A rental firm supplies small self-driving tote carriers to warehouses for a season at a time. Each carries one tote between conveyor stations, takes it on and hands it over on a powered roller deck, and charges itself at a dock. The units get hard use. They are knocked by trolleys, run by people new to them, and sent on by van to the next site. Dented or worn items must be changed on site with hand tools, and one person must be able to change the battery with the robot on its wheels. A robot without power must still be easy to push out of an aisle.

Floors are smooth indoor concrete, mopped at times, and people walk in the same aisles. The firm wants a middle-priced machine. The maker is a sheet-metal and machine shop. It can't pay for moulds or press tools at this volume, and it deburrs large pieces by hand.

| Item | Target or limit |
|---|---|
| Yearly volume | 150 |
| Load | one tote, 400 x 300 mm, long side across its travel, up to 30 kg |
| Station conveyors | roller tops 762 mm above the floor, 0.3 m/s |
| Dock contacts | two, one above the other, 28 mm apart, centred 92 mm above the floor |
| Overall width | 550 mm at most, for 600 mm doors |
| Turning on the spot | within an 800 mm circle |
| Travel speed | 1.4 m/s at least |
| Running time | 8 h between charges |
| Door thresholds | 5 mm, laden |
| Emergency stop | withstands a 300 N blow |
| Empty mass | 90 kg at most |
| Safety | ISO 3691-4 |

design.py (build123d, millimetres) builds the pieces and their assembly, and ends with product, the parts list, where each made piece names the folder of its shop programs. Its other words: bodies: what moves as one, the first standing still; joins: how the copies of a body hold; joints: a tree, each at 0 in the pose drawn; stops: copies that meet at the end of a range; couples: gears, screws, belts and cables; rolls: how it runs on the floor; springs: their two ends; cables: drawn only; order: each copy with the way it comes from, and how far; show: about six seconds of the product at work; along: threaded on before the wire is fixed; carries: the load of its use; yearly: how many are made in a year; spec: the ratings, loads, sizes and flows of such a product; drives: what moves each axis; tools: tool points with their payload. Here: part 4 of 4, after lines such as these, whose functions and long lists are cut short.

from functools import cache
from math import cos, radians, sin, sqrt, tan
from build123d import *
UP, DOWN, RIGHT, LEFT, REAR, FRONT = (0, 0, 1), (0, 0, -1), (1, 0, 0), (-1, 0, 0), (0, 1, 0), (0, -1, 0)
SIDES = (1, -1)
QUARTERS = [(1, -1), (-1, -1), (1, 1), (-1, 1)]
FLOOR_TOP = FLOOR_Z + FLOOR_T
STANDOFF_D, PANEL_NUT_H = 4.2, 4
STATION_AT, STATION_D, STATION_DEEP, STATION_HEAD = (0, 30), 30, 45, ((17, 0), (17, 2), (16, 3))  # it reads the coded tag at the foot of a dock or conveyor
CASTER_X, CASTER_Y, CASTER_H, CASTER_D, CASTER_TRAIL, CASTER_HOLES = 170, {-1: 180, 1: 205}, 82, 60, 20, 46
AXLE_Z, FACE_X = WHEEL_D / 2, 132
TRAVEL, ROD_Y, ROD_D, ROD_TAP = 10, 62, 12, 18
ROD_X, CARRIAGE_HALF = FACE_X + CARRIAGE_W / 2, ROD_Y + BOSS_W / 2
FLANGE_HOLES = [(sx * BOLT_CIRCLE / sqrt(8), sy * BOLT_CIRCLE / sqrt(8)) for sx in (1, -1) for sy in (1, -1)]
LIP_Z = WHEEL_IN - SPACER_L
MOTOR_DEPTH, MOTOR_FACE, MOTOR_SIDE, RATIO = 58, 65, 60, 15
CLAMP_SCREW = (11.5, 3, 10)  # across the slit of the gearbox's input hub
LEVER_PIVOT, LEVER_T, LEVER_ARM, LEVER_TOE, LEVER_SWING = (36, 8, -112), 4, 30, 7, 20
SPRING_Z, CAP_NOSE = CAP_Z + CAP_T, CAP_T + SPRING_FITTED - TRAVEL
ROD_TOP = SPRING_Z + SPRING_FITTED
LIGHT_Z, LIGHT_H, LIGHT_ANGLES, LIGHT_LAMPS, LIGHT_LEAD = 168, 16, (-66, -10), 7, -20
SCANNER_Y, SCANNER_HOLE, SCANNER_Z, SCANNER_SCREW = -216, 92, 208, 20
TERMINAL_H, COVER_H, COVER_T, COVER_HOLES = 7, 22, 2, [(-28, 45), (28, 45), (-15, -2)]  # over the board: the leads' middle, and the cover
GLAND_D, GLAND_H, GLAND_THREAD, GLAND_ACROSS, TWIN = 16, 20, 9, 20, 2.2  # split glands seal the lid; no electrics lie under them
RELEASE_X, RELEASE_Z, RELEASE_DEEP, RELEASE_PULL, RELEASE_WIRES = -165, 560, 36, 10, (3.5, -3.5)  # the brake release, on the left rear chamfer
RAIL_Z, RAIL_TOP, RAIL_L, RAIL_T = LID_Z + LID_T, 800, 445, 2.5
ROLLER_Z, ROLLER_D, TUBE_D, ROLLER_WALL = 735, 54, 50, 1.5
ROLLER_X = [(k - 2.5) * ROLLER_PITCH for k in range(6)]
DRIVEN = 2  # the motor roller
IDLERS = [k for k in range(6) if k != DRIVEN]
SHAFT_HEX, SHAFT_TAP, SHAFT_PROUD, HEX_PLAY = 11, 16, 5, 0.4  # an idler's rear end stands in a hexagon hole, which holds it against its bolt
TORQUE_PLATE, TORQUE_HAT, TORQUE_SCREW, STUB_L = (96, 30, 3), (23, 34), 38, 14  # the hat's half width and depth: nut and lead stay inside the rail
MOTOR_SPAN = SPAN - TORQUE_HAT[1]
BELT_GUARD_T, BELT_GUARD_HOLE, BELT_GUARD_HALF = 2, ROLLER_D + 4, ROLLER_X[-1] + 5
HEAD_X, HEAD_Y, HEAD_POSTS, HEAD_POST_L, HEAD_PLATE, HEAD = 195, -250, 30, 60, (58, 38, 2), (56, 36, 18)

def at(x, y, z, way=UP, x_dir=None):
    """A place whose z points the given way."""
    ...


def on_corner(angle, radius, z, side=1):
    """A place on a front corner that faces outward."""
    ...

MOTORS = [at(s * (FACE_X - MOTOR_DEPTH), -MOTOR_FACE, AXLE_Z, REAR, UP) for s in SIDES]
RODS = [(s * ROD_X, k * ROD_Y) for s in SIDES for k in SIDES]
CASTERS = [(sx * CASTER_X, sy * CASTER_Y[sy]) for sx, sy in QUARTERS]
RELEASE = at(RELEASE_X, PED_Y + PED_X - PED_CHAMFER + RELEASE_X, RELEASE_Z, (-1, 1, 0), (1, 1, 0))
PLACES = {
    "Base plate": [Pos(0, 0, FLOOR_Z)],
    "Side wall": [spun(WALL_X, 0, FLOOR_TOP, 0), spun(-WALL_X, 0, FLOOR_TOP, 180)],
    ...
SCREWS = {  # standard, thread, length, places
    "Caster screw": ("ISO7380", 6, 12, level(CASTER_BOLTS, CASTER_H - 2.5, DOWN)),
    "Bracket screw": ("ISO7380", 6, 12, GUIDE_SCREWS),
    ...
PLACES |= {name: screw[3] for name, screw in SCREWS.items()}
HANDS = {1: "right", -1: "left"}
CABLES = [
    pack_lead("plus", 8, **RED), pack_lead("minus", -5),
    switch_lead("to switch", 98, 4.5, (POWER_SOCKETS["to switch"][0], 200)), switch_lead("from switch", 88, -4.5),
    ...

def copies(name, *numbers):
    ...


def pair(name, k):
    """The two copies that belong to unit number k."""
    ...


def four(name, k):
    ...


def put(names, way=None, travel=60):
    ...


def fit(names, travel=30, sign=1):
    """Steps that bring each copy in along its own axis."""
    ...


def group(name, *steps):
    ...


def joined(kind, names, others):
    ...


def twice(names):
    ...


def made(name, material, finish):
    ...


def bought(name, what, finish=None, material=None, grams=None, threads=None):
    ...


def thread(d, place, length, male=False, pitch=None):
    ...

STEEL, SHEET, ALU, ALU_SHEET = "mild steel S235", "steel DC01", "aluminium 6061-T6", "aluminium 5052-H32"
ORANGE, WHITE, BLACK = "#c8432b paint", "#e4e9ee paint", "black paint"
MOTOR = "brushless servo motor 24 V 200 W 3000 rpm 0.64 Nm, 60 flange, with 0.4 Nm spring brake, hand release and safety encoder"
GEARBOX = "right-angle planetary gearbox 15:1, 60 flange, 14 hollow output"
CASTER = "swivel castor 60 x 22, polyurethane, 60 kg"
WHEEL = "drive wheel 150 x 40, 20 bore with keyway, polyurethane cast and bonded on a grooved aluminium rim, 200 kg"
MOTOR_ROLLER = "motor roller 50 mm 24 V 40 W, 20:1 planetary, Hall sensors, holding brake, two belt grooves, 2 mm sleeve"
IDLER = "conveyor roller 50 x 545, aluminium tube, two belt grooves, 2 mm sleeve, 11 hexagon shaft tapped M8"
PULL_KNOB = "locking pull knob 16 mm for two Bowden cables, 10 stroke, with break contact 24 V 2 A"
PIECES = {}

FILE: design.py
for entry in [
    *[made(name, STEEL, BLACK) for name in ("Base plate", "Side wall", "Front rib", "Rear rib", "Caster shelf", "Upright", "Long tie", "Short tie", "Foot pad", "Head pad")],
    made("Battery tray", SHEET, BLACK),
    *[made(name, SHEET, "zinc steel") for name in ("Battery strap", "Cross member", "Torque plate", "Guide bracket")],
    *[made(name, ALU, "aluminium") for name in ("Wheel carriage", "Hub carrier", "Spring cap", "Neck post")],
    made("Top plate", ALU, "#b4c0c8 paint"), made("Mid plate", ALU, WHITE),
    made("Axle", "steel C45", "steel"),
    *[made(name, STEEL, "steel") for name in ("Inner spacer", "Outer spacer")],
    made("End washer", STEEL, "zinc steel"), made("Spring", "spring steel", "blackened steel"),
    *[made(name, ALU_SHEET, "aluminium") for name in ("Deck tray", "Sensor plate")],
    made("Scanner bracket", ALU_SHEET, BLACK),
    *[made(name, ALU_SHEET, WHITE) for name in ("Neck wall", "Lid", "Belt guard")],
    *[made(name, ALU_SHEET, ORANGE) for name in ("Front shell", "Rear shell", "Switch panel", "Shell clip", "Skirt clip")],
    *[made(name, SHEET, WHITE) for name in ("Front panel", "Rear panel", "Right panel", "Left panel", "Service door", "Rear brace", "Left brace")],
    *[made(name, STEEL, WHITE) for name in ("Front rail", "Rear rail")],
    *[made(name, "PA12", "black plastic") for name in ("Right corner pod", "Left corner pod", "Sonar holder")],
    made("Glow panel", "acrylic", "#1e96ff plastic"), made("Light lens", "acrylic", "#3cf5be plastic"),
    made("Charging block", "acetal (POM)", "white plastic"), made("Charging contact", "brass C260", "nickel"),
    *[made(name, "FR4", "green plastic") for name in ("Power board", "IO board")], made("Terminal cover", "PC V0", "clear"),
    bought("Battery", "lithium iron phosphate battery 25.6 V 40 Ah, 100 A peak, with protection, 80 A fuse, thermistor, shrouded 120 A plug and terminated CAN", "blue plastic", "ABS", 8600),
    bought("Battery pad", "self-adhesive foam pad 120 x 25 x 4.5", "black rubber", "foam"),
    bought("Caster plate", CASTER, "zinc steel", STEEL, 95), bought("Caster fork", CASTER, "zinc steel", STEEL, 115), bought("Caster wheel", CASTER, "dark grey plastic", "PA6", 65),
    bought("Gearbox housing", GEARBOX, "aluminium", ALU, 900, [thread(5, Pos(x, y, 0), 8) for x, y in FLANGE_HOLES] + [thread(5, at(MOTOR_FACE, x, y - MOTOR_DEPTH, RIGHT), 16) for x, y in FLANGE_HOLES]),
    bought("Gearbox output", GEARBOX, "steel", "alloy steel 42CrMo4", 380), bought("Gearbox input", GEARBOX, "steel", "alloy steel 42CrMo4", 100, [thread(4, at(CLAMP_SCREW[0], -0.75, CLAMP_SCREW[2], REAR), 10)]),
    bought("Motor stator", MOTOR, BLACK, ALU, 700), bought("Motor rotor", MOTOR, "steel", "steel C45", 330), bought("Motor brake", MOTOR, "dark grey paint", STEEL, 340), bought("Motor encoder", MOTOR, "black plastic", "PC", 60),
    bought("Brake lever", MOTOR, "zinc steel", STEEL, 10),
    bought("Wheel hub", WHEEL, "aluminium", ALU), bought("Tyre", WHEEL, "dark grey plastic", "TPU"),
    bought("Ball bush", "linear ball bushing LM12UU, 12 x 21 x 30", "steel", "bearing steel 100Cr6", 42),
    bought("Guide rod", "linear shaft 12 g6 x 171, hardened and ground, tapped M6 at both ends", "chrome", "hardened shaft steel", None, [thread(6, p, ROD_TAP) for p in (at(0, 0, 0, DOWN), Pos(0, 0, ROD_TOP - FLOOR_TOP))]),
    bought("Circlip", "internal circlip DIN 472 42 x 1.75", "blackened steel", "spring steel"),
    bought("Wheel key", "parallel key DIN 6885 A 6 x 6 x 20", "steel", "steel C45"), bought("Stub key", "parallel key DIN 6885 A 5 x 5 x 20", "steel", "steel C45"),
    bought("Buffer", "rubber buffer 28 x 8, tight on a 12 shaft", "black rubber", "rubber NR"),
    *[bought(f"Wheel bearing {which} ring", "BEARING 6004") for which in ("inner", "outer")],
    bought("Servo driver", "servo driver 20-36 V 12 A, 30 A peak, CANopen, two-channel safe torque off, safe 24 V brake output, braking chopper", BLACK, ALU, 280),
    bought("Braking resistor", "braking resistor 6.8 ohm 60 W in an aluminium case", "aluminium", ALU, 110),
    bought("Converter", "DC/DC converter 18-36 V to 24 V 100 W", "aluminium", ALU, 300),
    bought("Computer", "fanless computer 9-36 V 20 W with CAN, two Ethernet ports and inertial sensor", "dark grey paint", ALU, 620),
    bought("Safety controller", "two-channel safety controller 24 V 5 W with speed monitor for two encoders, field switching and terminated CAN", "yellow plastic", "PC", 230),
    bought("Sonar controller", "two-channel ultrasonic safety evaluation unit 24 V 3 W for five sensors, switched fields, two safety outputs each for front and rear", "yellow plastic", "PC", 180),
    bought("Roller driver", "motor roller driver 20-36 V 5 A, CAN, safe torque off, brake output", "black plastic", "PC", 110),
    bought("Radio", "wireless client 9-36 V 3 W", "grey paint", ALU, 150),
    bought("Scanner", "laser scanner 270 degrees 24 V 4 W with two safety outputs and switched field sets to 4 m", "black plastic", "PC", 210, [thread(3, at(sx * SCANNER_SCREW, sy * SCANNER_SCREW, 0, DOWN), 8) for sx, sy in QUARTERS]),
    bought("Cable lug", "insulated ring terminal M4 for 2.5 mm2", "zinc steel", "copper"), bought("Contact bush", "brass spacer 8 x 4.3 x 6, nickel plated", "nickel", "brass C360"),
    bought("Rear sonar", "ultrasonic sensor 22 mm 24 V 1 W for the safety evaluation unit, wide beam, to 1 m", "black plastic", "PC", 30, [thread(22, Location(), 10, True, 1)]),
    bought("Release guide", PULL_KNOB, "nickel", "brass C360", None, [thread(16, Location(), 16, True, 1)]), bought("Release knob", PULL_KNOB, "yellow plastic", "PA6", 25),
    bought("Sounder", "sounder 24 V 1 W", "black plastic", "ABS", 30),
    bought("Sonar", "ultrasonic sensor 24 V 1 W for the safety evaluation unit, two cans, potted, 90 degree beam, to 2.5 m", "dark grey plastic", "PC", 25),
    bought("Station sensor", "coded transponder safety sensor M30 24 V 1 W, 25 range, IP67, two safety outputs", "yellow plastic", "PA6", 70, [thread(STATION_D, Location(), 20, True, 1.5)]),
    bought("Station nut", "panel nut M30 x 1.5", "nickel", "brass C360", None, [thread(STATION_D, Pos(0, 0, PANEL_NUT_H), PANEL_NUT_H, pitch=1.5)]),
    *[bought(f"{end} socket", f"keyed panel socket M23, IP67, {poles}", "nickel", "brass C360", 45, [thread(22, Location(), 16, True, 1)])
      for end, poles in (("Front", "19 poles of 5 A"), ("Rear", "2 poles of 25 A and 8 of 2 A"))],
    bought("Cover spacer", "hexagon spacer M3 x 22, male and female", "white plastic", "PA6", None, [thread(3, Location(), 6, True), thread(3, Pos(0, 0, COVER_H), 9)]),
    bought("Light strip", "flexible LED strip 5 V 2 W, 7 lamps", "white plastic", "PET", 3), bought("Neck light", "flexible LED strip 5 V 3 W, 15 blue lamps", "#8cd2ff plastic", "PET", 8),
    bought("Dock lamp", "panel lamp 16 mm 24 V 0.5 W, red", "#ff7878 plastic", "PC", 8, [thread(16, Location(), 16, True, 1)]),
    bought("Start button", "push button 16 mm 24 V 2 A, make contact", "stainless steel", "stainless steel 304", 14, [thread(16, Location(), 16, True, 1)]),
    bought("Main switch", "battery isolator switch 22 mm 48 V 100 A", "black plastic", "PA6", 70, [thread(22, Location(), 16, True, 1)]),
    bought("Stop button", "emergency stop button 22 mm 24 V 6 A, two break contacts", "red plastic", "PA6", 45, [thread(22, Location(), 16, True, 1)]),
    bought("Warning label", "self-adhesive laminated label 70 x 40, printed 'Do not lean: robot can tip over'", "yellow plastic", "PET"),
    bought("Small panel nut", "panel nut M16 x 1", "nickel", "brass C360", None, [thread(16, Pos(0, 0, PANEL_NUT_H), PANEL_NUT_H, pitch=1)]),
    bought("Large panel nut", "panel nut M22 x 1", "nickel", "brass C360", None, [thread(22, Pos(0, 0, PANEL_NUT_H), PANEL_NUT_H, pitch=1)]),
    *[bought(name, f"split cable gland M16 x 1.5, IP66, with its sealing ring and an insert for {leads}", "light grey plastic", "PA6", None, [thread(GLAND_D, Location(), GLAND_THREAD, True, 1.5)])
      for name, leads in (("Lid gland", "one 4 lead"), ("Twin gland", "a 4 and a 2.5 lead"))],
    bought("Gland nut", "lock nut M16 x 1.5", "light grey plastic", "PA6", None, [thread(GLAND_D, Pos(0, 0, PANEL_NUT_H), PANEL_NUT_H, pitch=1.5)]),
    *[bought(name, f"diaphragm grommet for a 20 hole in {t:g} sheet", "black rubber", "rubber EPDM") for name, t in (("Rail grommet", RAIL_T), ("Guard grommet", BELT_GUARD_T))],
    bought("Plate grommet", "grommet for a 26 hole in 5 plate", "black rubber", "rubber EPDM"), bought("Edge trim", "grommet strip for 5 plate, 420 long", "black rubber", "rubber EPDM"),
    bought("Roller tube", IDLER, "#2b333c rubber", ALU, 650), bought("Roller shaft", IDLER, "zinc steel", STEEL, None, [thread(8, at(0, 0, 0, DOWN), SHAFT_TAP)]),
    bought("Motor roller tube", MOTOR_ROLLER, "#2b333c rubber", STEEL, 1150),
    bought("Motor roller shaft", MOTOR_ROLLER, "steel", STEEL, 1300, [thread(8, at(0, 0, 0, DOWN), SHAFT_TAP), thread(12, Pos(0, 0, MOTOR_SPAN + STUB_L), STUB_L, True, 1.25)]),
    bought("Belt", "round belt 4.8 mm, polyurethane, endless, stretched 10%", "dark green plastic", "TPU"),
    bought("Sensor post", "hexagon spacer M4 x 60, male and female", "zinc steel", STEEL, None, [thread(4, Location(), 6, True), thread(4, Pos(0, 0, HEAD_POST_L), 12)]),
    bought("Tote sensor", "laser distance sensor 5 V 0.5 W", "black plastic", "PC", 45),
    bought("Antenna", "whip antenna 2.4 GHz on a magnetic base", "black plastic", STEEL, 40),
    *[bought(name, "CLINCH M4") for name in ("Tray nut", "Bay nut", "Clip nut", "Block nut", "Panel nut", "Rail nut", "Rib nut", "Door nut")],
    *[bought(*names) for names in (("Guard nut", "CLINCH M3"), ("Wall nut", "CLINCH M6"), ("Caster nut", "CLINCH M6"), ("IO standoff", "STANDOFF M3x8"), ("Skirt peg", "STANDOFF M3x8"), ("Power standoff", "STANDOFF M3x12"), ("Frame dowel", "ISO2338 6x16"),
                                   ("Contact nut", "ISO10511 M4"), ("Contact washer", "ISO7089 M4"), ("Torque nut", "ISO4035 M12x1.25"), ("Roller washer", "ISO7089 M8"), ("Deck washer", "ISO7089 M6"), ("Sounder washer", "ISO7089 M3"), ("Antenna magnet", "MAGNET 20x3"))],
    *[bought(name, f"{standard} {'' if standard == 'TAPPING' else 'M'}{d}x{length}", "zinc steel") for name, (standard, d, length, _) in SCREWS.items()],
]:
    PIECES |= entry
PIECES["Circlip"]["flexible"] = True

BODIES, JOINTS, COUPLES, STEPS = {"frame": ["Base plate-1"]}, [], [], []


def joint(kind, name, on, names, point, axis, **more):
    BODIES[name] = names
    JOINTS.append({"name": name, "type": kind, "on": on, "moves": name, "at": list(point), "axis": list(axis)} | more)


def one(k, *names):
    return [f"{name}-{k}" for name in names]


joint("slide", "brake release", "frame", ["Release knob-1"], RELEASE.position, Plane(RELEASE).z_dir, range=[0, RELEASE_PULL], holds_by=["Release guide-1", "Release knob-1"])
ENDS = [("brake release", end, "Release knob-1", "Release guide-1") for end in (0, RELEASE_PULL)]

for k, s in enumerate(SIDES, 1):
    hand, out, inward = HANDS[s], (s, 0, 0), (-s, 0, 0)
    carriage, lever = f"{hand} carriage", f"{hand} brake lever"
    joint("slide", carriage, "frame", one(k, "Wheel carriage", "Hub carrier", "Outer spacer", "Circlip", "Gearbox housing", "Motor stator", "Motor brake", "Motor encoder") + four("Ball bush", k) + pair("Spring cap", k)
          + pair("Wheel bearing outer ring", k) + four("Carrier screw", k) + four("Motor screw", k), (s * ROD_X, ROD_Y, AXLE_Z), UP, range=[-TRAVEL, TRAVEL])
    joint("hinge", f"{hand} wheel", carriage, one(k, "Axle", "Wheel hub", "Tyre", "Wheel key", "Stub key", "End washer", "Wheel screw", "Gearbox output") + pair("Wheel bearing inner ring", k) + pair("Inner spacer", k), (s * (FACE_X + LIP_Z / 2), 0, AXLE_Z), RIGHT)
    joint("hinge", f"{hand} rotor", carriage, one(k, "Motor rotor", "Gearbox input", "Clamp screw"), MOTORS[k - 1].position, REAR)
    joint("hinge", lever, carriage, one(k, "Brake lever"), (MOTORS[k - 1] * Pos(*LEVER_PIVOT)).position, LEFT, range=[0, LEVER_SWING])
    ENDS += [(carriage, -TRAVEL, f"Wheel carriage-{k}", f"Buffer-{2 * k}"), (carriage, TRAVEL, f"Spring cap-{2 * k}", f"Guide bracket-{k}"), *[(lever, end, *one(k, "Brake lever", "Motor brake")) for end in (0, LEVER_SWING)]]
    COUPLES += [{"follows": f"{hand} rotor", "drive": f"{hand} wheel", "ratio": s * RATIO, "between": one(k, "Gearbox input", "Gearbox output"), "unit": True},
                {"follows": lever, "drive": "brake release", "ratio": LEVER_SWING / RELEASE_PULL, "cable": True}]
    bearings = [one(n, "Wheel bearing outer ring", "Wheel bearing inner ring") for n in (2 * k - 1, 2 * k)]
    STEPS += [
        group(f"{hand} axle", put(f"Axle-{k}"), fit(one(k, "Stub key"))),
        group(carriage, put(f"Wheel carriage-{k}"), put(four("Ball bush", k)[::2], UP, 90), put(four("Ball bush", k)[1::2], UP), put(pair("Spring cap", k), UP, 20)),
        group(f"{hand} module", put(f"Hub carrier-{k}"), put(bearings[1], inward), put(f"Outer spacer-{k}", inward), put(f"Inner spacer-{2 * k - 1}", inward), put(bearings[0], inward), put(f"Circlip-{k}", inward),
              put(f"@{hand} axle", inward, 90), put(f"@{carriage}", inward, 90), put(one(k, "Gearbox housing", "Gearbox output", "Gearbox input"), inward), fit(four("Carrier screw", k)),
              put(f"Inner spacer-{2 * k}", out), fit(one(k, "Wheel key"), 12), put(one(k, "Wheel hub", "Tyre"), out), put(f"End washer-{k}", out), fit(one(k, "Wheel screw"))),
        group(f"{hand} guide", put(f"Guide bracket-{k}"), put(pair("Guide rod", k), DOWN), fit(pair("Guide bolt", k))),
    ]

for k, (x, y) in enumerate(CASTERS, 1):
    joint("hinge", f"caster {k}", "frame", one(k, "Caster fork"), (x, y, CASTER_H - 8), UP)
    joint("hinge", f"caster wheel {k}", f"caster {k}", one(k, "Caster wheel"), (x, y + CASTER_TRAIL, CASTER_D / 2), RIGHT)

ROLLER_UNITS = {DRIVEN: one(1, "Motor roller tube", "Motor roller shaft")} | {k: one(n, "Roller tube", "Roller shaft") for n, k in enumerate(IDLERS, 1)}
for k, (tube, _) in ROLLER_UNITS.items():
    joint("hinge", f"roller {k + 1}", "frame", [tube], (ROLLER_X[k], 0, ROLLER_Z), REAR)
for k in sorted(IDLERS, key=lambda k: abs(k - DRIVEN)):
    source = k + (1 if k < DRIVEN else -1)
    COUPLES.append({"follows": f"roller {k + 1}", "drive": f"roller {source + 1}", "between": [ROLLER_UNITS[k][0], ROLLER_UNITS[source][0]], "belt": f"Belt-{min(k, source) + 1}"})

PANELS = ["Front panel-1", "Rear panel-1", "Right panel-1", "Left panel-1"]
INTO_CORNER = {s: tuple(-v for v in Plane(on_corner(sum(LIGHT_ANGLES) / 2, 0, 0, s)).z_dir) for s in SIDES}


def clips_on(upper, lower=()):
    """Steps that bring the clips of these numbers against their sheet from inside, and press in their nuts and pegs."""
    clips = [(name, n) for name, numbers in (("Shell clip", upper), ("Skirt clip", lower)) for n in numbers]
    steps = [put(f"{name}-{n}", [round(-v) for v in Plane(PLACES[name][n - 1]).x_dir], 30) for name, n in clips]
    return steps + fit([f"Clip nut-{n}" for n in upper], 15) + fit([f"Skirt peg-{n}" for n in lower], 15, -1)


STEPS += [
    group("chassis", put("Side wall-1"), put(["Front rib-1", "Rear rib-1"], LEFT), put("Side wall-2", LEFT), put("Base plate-1", DOWN),
          [{"put": [f"Caster shelf-{k}"], "path": [[0, 0, 10], [sx * 130, 0, 0]]} for k, (sx, _) in enumerate(QUARTERS, 1)], put("Battery tray-1", UP, 220),
          fit(copies("Wall nut") + copies("Caster nut") + copies("Rib nut") + copies("Bay nut") + copies("Battery pad", 1, 3, 4), 15)),
    group("station sensor", put("Station sensor-1"), fit(["Station nut-2"], 50)),
    group("battery strap", put("Battery strap-1"), fit(["Battery pad-2"])),
    group("scanner", put("Scanner bracket-1"), put("Scanner-1", UP), fit(copies("Scanner screw"))),
    group("mid plate", put("Mid plate-1"), fit(copies("Power standoff"), sign=-1), fit(["Rear socket-1", "Large panel nut-7"], 40), put(copies("Neck post"), UP), fit(copies("Post foot screw")), put("Sounder-1", DOWN), fit(copies("Sounder washer")), fit(copies("Sounder screw") + copies("Plate grommet") + ["Edge trim-1"])),
    *[group(f"{HANDS[s]} pod", put(f"{HANDS[s].title()} corner pod-1"), put(f"Light strip-{k}", [-v for v in INTO_CORNER[s]], 40)) for k, s in enumerate(SIDES, 1)],
    group("front shell", put("Front shell-1"), clips_on((1, 2, 3, 4), (1, 2, 3, 4)),
          [put(name, INTO_CORNER[s]) for k, s in enumerate(SIDES, 1) for name in (f"Light lens-{k}", f"@{HANDS[s]} pod")], put("Sonar holder-1", REAR), fit(copies("Sonar"), sign=-1), fit(copies("Sonar screw"), 15), fit(["Dock lamp-1"], 40), fit(["Small panel nut-1"])),
    group("charging block", put("Charging block-1"), fit(copies("Charging contact")), fit(copies("Contact screw") + copies("Terminal screw")),
          fit(copies("Contact bush")), fit(copies("Cable lug")), fit(copies("Contact washer")), fit(copies("Contact nut"))),
    group("rear shell", put("Rear shell-1"), clips_on((6, 7, 8), (5, 6, 7, 8)), fit(copies("Block nut"), 15), put("@charging block", REAR), fit(copies("Block screw")),
          fit(copies("Rear sonar"), 60), fit(copies("Large panel nut", 4, 5), 50)),
    group("switch panel", put("Switch panel-1"), clips_on((5,)), fit(["Main switch-1", "Start button-1"], 60), fit(["Large panel nut-1", "Small panel nut-2"], 50)),
    group("lid", put("Lid-1"), fit([*copies("Lid gland"), "Twin gland-1"]), fit(copies("Gland nut"))),
    group("belt guard", put("Belt guard-1"), fit(copies("Guard nut") + copies("Guard grommet"), 15)),
    group("antenna", put("Antenna-1"), put("Antenna magnet-1", DOWN)),
    group("neck wall", put("Neck wall-1"), put("Neck light-1", FRONT)),
    group("frame", put("Upright-1"), put("Short tie-2", LEFT), put("Upright-2", LEFT), put(copies("Long tie"), REAR), put("Upright-3", REAR), put("Short tie-1", LEFT), put("Upright-4", REAR), put(copies("Foot pad"), DOWN), put(copies("Head pad"), UP)),
    group("deck tray", put("Deck tray-1"), fit(copies("Tray nut")), fit(copies("IO standoff"), sign=-1), put(["Roller driver-1", "Radio-1", "Safety controller-1", "IO board-1"], UP), fit(copies("Unit screw")[12:] + four("Board screw", 1))),
    group("front panel", put(PANELS[0]), fit(["Panel nut-1", "Warning label-1"])), group("right panel", put(PANELS[2]), fit(["Panel nut-3", "Warning label-3"])),
    group("rear panel", put(PANELS[1]), fit(["Panel nut-2", "Warning label-2"]), fit(["Rear brace-1"]), fit(["Stop button-1"], 60), fit(["Large panel nut-2"], 50), put(["Release guide-1", "Release knob-1"], Plane(RELEASE).z_dir), fit(["Small panel nut-3"], 50)),
    group("left panel", put(PANELS[3]), fit(["Panel nut-4", *copies("Door nut"), "Warning label-4"]), fit(["Left brace-1"]), fit(["Stop button-2"], 60), fit(["Large panel nut-3"], 50)),
    group("torque plate", put("Torque plate-1"), fit(pair("Rail nut", 1), 15)),
    group("motor roller", put(ROLLER_UNITS[DRIVEN]), put("@torque plate", REAR), fit(["Torque nut-1"])),
    group("front rail", put("Front rail-1"), fit(copies("Rail nut")[2:] + copies("Rail grommet"), 15)),
    # The guard goes over the rollers before the belts; the front rail then slides over it from the side.
    group("deck", put("Rear rail-1"), put("@motor roller", FRONT, 90), fit(copies("Torque screw")), [put(ROLLER_UNITS[k], FRONT, 90) for k in IDLERS],
          put("@belt guard", FRONT, 90), {"put": copies("Belt"), "in_place": "wound"}, put("@front rail", RIGHT, 470), fit(copies("Roller washer")), fit(copies("Roller bolt") + copies("Guard screw")),
          [put(f"Cross member-{k}", (s, 0, 0), 200) for k, s in enumerate(SIDES, 1)]),
    put("@chassis"), put("@station sensor", DOWN), *fit(["Front socket-1"], 60), *fit(["Station nut-1", "Large panel nut-6"], 50),
    *[put(one(k, "Caster plate", "Caster fork", "Caster wheel"), DOWN, 90) for k in range(1, 5)], *fit(copies("Caster screw")),
    put(copies("Buffer"), UP, 30), *[put(f"@{HANDS[s]} module", (s, 0, 0), 220) for s in SIDES], put(copies("Spring"), UP, 120),
    *[put(f"@{HANDS[s]} guide", UP, 220) for s in SIDES], *fit(copies("Guide bolt")[4:] + copies("Bracket screw")),
    *[put(one(k, "Motor stator", "Motor rotor", "Motor brake", "Brake lever", "Motor encoder"), FRONT, 240) for k in (1, 2)], *fit(copies("Motor screw")), *fit(copies("Clamp screw"), 45),
    *fit(copies("Servo driver") + copies("Braking resistor"), 130), *fit(copies("Unit screw")[:8]),
    put("@scanner", FRONT, 120), *fit(copies("Scanner bracket screw")),
    put("Battery-1", REAR, 200), put("@battery strap", REAR, 200), *fit(copies("Strap head screw") + copies("Strap foot screw")),
    put("@mid plate", UP, 90), *fit(copies("Mid plate screw")), put(["Power board-1", "Computer-1", "Converter-1"], UP), *fit(four("Unit screw", 3) + copies("Board screw")[4:] + copies("Cover spacer")),
    # The switch's and the pack's leads are bolted on from above before the cover goes on, with the pack's plug out.
    put("@switch panel", UP, 80), *fit(copies("Switch panel screw"), 70), put("Terminal cover-1", UP), *fit(copies("Cover screw")),
    put("@front shell", FRONT, 330), put("Glow panel-1", UP, 80), put("@neck wall", UP, 80), *fit(copies("Front shell screw") + copies("Neck screw")),
    put("Top plate-1", UP), *fit(copies("Post head screw") + copies("Frame dowel")),
    put("Sonar controller-1", UP), *fit(copies("Sonar controller screw")),
    put("@deck tray", UP), *fit(copies("Deck tray screw")), put("@frame", UP, 80), *fit(copies("Frame screw"), 60),
    put("@front panel", FRONT, 120), put("@rear panel", REAR, 120), put("@right panel", RIGHT), put("@left panel", LEFT), *fit(copies("Panel screw")),
    put("@rear shell", REAR, 260), *fit(copies("Rear shell screw")),
    put("@lid", UP), *fit(copies("Lid screw")),
    put("@deck", UP), *fit(copies("Deck washer"), 110), *fit(copies("Deck screw"), 110),
    put("@antenna", UP), *fit(copies("Sensor post")), *fit(pair("Sensor plate", 1)), *fit(copies("Tote sensor")), *fit(pair("Sensor plate", 2)), *fit(copies("Sensor screw"), 40),
    *fit(["Service door-1"]), *fit(copies("Door screw")),
]

JOINS = [
    # MIG stitch welds on the chassis and the frame; TIG on the braces, and on the shell's clips in a jig
    *joined("weld", [*copies("Side wall"), "Rear rib-1", *copies("Caster shelf"), "Battery tray-1"], "Base plate-1"),
    *joined("weld", twice(["Front rib-1", "Rear rib-1"]) + copies("Caster shelf"), copies("Side wall") * 4),
    *joined("weld", copies("Shell clip"), ["Front shell-1"] * 4 + ["Switch panel-1"] + ["Rear shell-1"] * 3), *joined("weld", copies("Skirt clip"), ["Front shell-1"] * 4 + ["Rear shell-1"] * 4),
    *joined("weld", ["Rear brace-1", "Left brace-1"], ["Rear panel-1", "Left panel-1"]),
    *joined("weld", copies("Foot pad") + copies("Head pad"), copies("Upright") * 2),
    *joined("weld", twice(copies("Long tie") + copies("Short tie")), copies("Upright", 1, 3, 2, 4, 3, 4, 1, 2)),
    *joined("press", copies("Wall nut"), twice(twice(copies("Side wall"))) + twice(copies("Side wall"))), *joined("press", copies("Bay nut"), twice(twice(copies("Side wall")))),
    *joined("press", copies("Caster nut"), twice(twice(copies("Caster shelf")))),
    *joined("press", copies("Rib nut"), twice(["Front rib-1", "Rear rib-1"])), *joined("glue", copies("Battery pad"), ["Rear rib-1", "Battery strap-1", "Battery tray-1", "Battery tray-1"]),
    *joined("press", copies("Guard nut"), "Belt guard-1"), *joined("press", copies("Tray nut") + copies("IO standoff"), "Deck tray-1"),
    *joined("press", copies("Power standoff"), "Mid plate-1"), *joined("press", copies("Clip nut") + copies("Skirt peg"), copies("Shell clip") + copies("Skirt clip")),
    *joined("press", copies("Block nut"), "Rear shell-1"), *joined("press", copies("Panel nut"), PANELS), *joined("press", copies("Door nut"), "Left panel-1"),
    *joined("press", copies("Rail nut"), ["Torque plate-1"] * 2 + ["Front rail-1"] * 4), *joined("press", copies("Frame dowel"), "Top plate-1"),
    *joined("press", copies("Buffer"), copies("Guide rod")),
    *joined("glue", copies("Ball bush"), twice(twice(copies("Wheel carriage")))), *joined("glue", copies("Spring cap"), twice(copies("Wheel carriage"))),  # retaining compound
    *joined("press", copies("Wheel bearing inner ring"), twice(copies("Axle"))), *joined("snap", copies("Circlip"), copies("Hub carrier")),
    *joined("clamp", copies("Gearbox input"), copies("Motor rotor")),
    *joined("glue", ["Right corner pod-1", "Left corner pod-1", "Sonar holder-1", *copies("Light lens")], "Front shell-1"),
    *joined("glue", copies("Light strip") + ["Neck light-1"], ["Right corner pod-1", "Left corner pod-1", "Neck wall-1"]),
    *joined("glue", copies("Warning label"), PANELS),
    ["Antenna magnet-1", "Antenna-1", "glue"], ["Antenna magnet-1", "Front rail-1", "magnet"],
]

product = {
    "name": "Roller-top tote robot",
    "yearly": 150,
    "pieces": PIECES,
    "bodies": BODIES,
    "joins": JOINS,
    "joints": JOINTS,
    "stops": [{"joint": name, "at": end, "between": between} for name, end, *between in ENDS],
    "springs": [{"copy": f"Spring-{k}", "from": [f"{HANDS[1 if x > 0 else -1]} carriage", [x, y, SPRING_Z]], "to": ["frame", [x, y, ROD_TOP]]} for k, (x, y) in enumerate(RODS, 1)],
    "couples": COUPLES,
    "rolls": {"along": list(FRONT), "wheels": [[f"{HANDS[s]} wheel", f"Tyre-{k}"] for k, s in enumerate(SIDES, 1)] + [[f"caster wheel {k}", f"Caster wheel-{k}"] for k in range(1, 5)]},
    # Wheels: 0.64 Nm (1.9 peak) x 15 x 0.9, 3000 rpm / 15. Roller: 40 W at 115 rpm x 0.72.
    "drives": [*[{"joint": f"{HANDS[s]} wheel", "by": one(k, "Motor stator", "Motor rotor"), "rated": 8.6, "peak": 25, "speed": 1200, "brake": True} for k, s in enumerate(SIDES, 1)],
               {"joint": f"roller {DRIVEN + 1}", "by": ["Motor roller shaft-1", "Motor roller tube-1"], "rated": 2.4, "peak": 5, "speed": 690, "brake": True}],
    "tools": [{"on": "Cross member-1", "at": [0, 0, ROLLER_Z + ROLLER_D / 2], "payload_kg": 30}],  # the tote stands on the rollers, which this frame carries
    "carries": [{"on": [ROLLER_UNITS[k][0] for k in range(1, 5)], "newtons": 300}],
    # Bus, 25.6 V (29.2 on charge), 22 A rated and 67 A peak: battery with its 80 A fuse -> M5 terminals of the power board -> 100 A main switch -> bus, on 10 mm2 leads.
    # Drive rails, never switched by a stop: bus -> a 30 A fuse, XT60 plug and 4 mm2 lead to each servo driver (10 A rated, 30 A peak); 5 A to the roller driver.
    # Each servo driver: one lead each to its motor, brake, encoder and braking resistor. From 31 V its chopper burns 140 W there; a laden stop gives each 125 W at first.
    # Roller driver: one lead to the motor roller, its brake and its Hall sensors.
    # Control rail, 24 V 4 A: bus -> 7.5 A fuse -> converter -> 3 A fuse to computer, radio and I/O board, and 2 A to the safety controller, which feeds scanner, sonar controller and station sensor.
    # 5 V 2 A on the I/O board: tote sensors, light strips and neck light. It also switches dock lamp and sounder, and reads "docked". Each use has a plug that fits no other.
    # Sonars: the three in front and the two behind -> their shell's socket -> sonar controller, which feeds, fires and tests them. One lead brings it supply and field choice, and takes back its safety outputs.
    # Stop circuit: stop buttons, scanner, sonar controller, station sensor and the release knob's contact -> safety controller -> one lead to each driver, with both channels
    # of safe torque off, their read-back and the encoder's signals. It orders a ramp of 1.5 m/s2 (1 in reverse), watches it, then takes the torque off and closes the brakes; at once if the ramp is not kept.
    # The rear sonars watch while it reverses, from 0.4 m down to 0.1 m. A clear field restarts the robot; a stop button or the knob needs the start button.
    # Dock: backing over its tag, 200 before contact, mutes the rear sonars for 220 of wheel travel at 0.1 m/s, with the sounder on. The dock enters their field at 93.
    # Thresholds are marked on its map: it takes them at 0.5 m/s, and after a halt in front of one it backs off 0.3 m for a run-up.
    # Conveyor: from its tag, 1 m before the stop, to 1 m past it, the speed is held to 0.3 m/s and scanner and sonars take station fields, which leave the conveyor's outline out.
    # The roller has torque only there, with the wheels at rest and the station fields and the rear sonars clear: whoever comes near stops it.
    # Charging, 29.2 V 15 A: contacts -> rear socket -> 20 A fuse -> ideal diode -> battery, also when it is flat or switched off. The diode keeps the contacts dead off the dock.
    # Data: one CAN line, terminated at its ends: battery, both servo drivers, I/O board (with a stub to the computer), roller driver, safety controller. Ethernet to scanner and radio.
    # Each shell half is drawn 150 off, and its one plug is pulled; the pack's plugs then lie open on its rear face. The deck's leads end behind the service door. Plugs and ties are not drawn
    "cables": CABLES,
    "order": STEPS,
    "show": [{"move": {"roll": 500}, "seconds": 2}, {"move": {f"roller {DRIVEN + 1}": 900}, "seconds": 1.5, "steady": True}, {"light": True, "seconds": 0.5},
             {"move": {f"roller {DRIVEN + 1}": 0}, "seconds": 1.5, "steady": True}, {"move": {"roll": 0}, "seconds": 2}],
    "spec": {"grams": 70000, "volts": 25.6, "watts": 100, "run_hours": 8,
             "loads": [{"on": "Stop button-1", "newtons": 300, "way": list(FRONT)}, {"on": "Stop button-2", "newtons": 300, "way": list(RIGHT)}]},
}
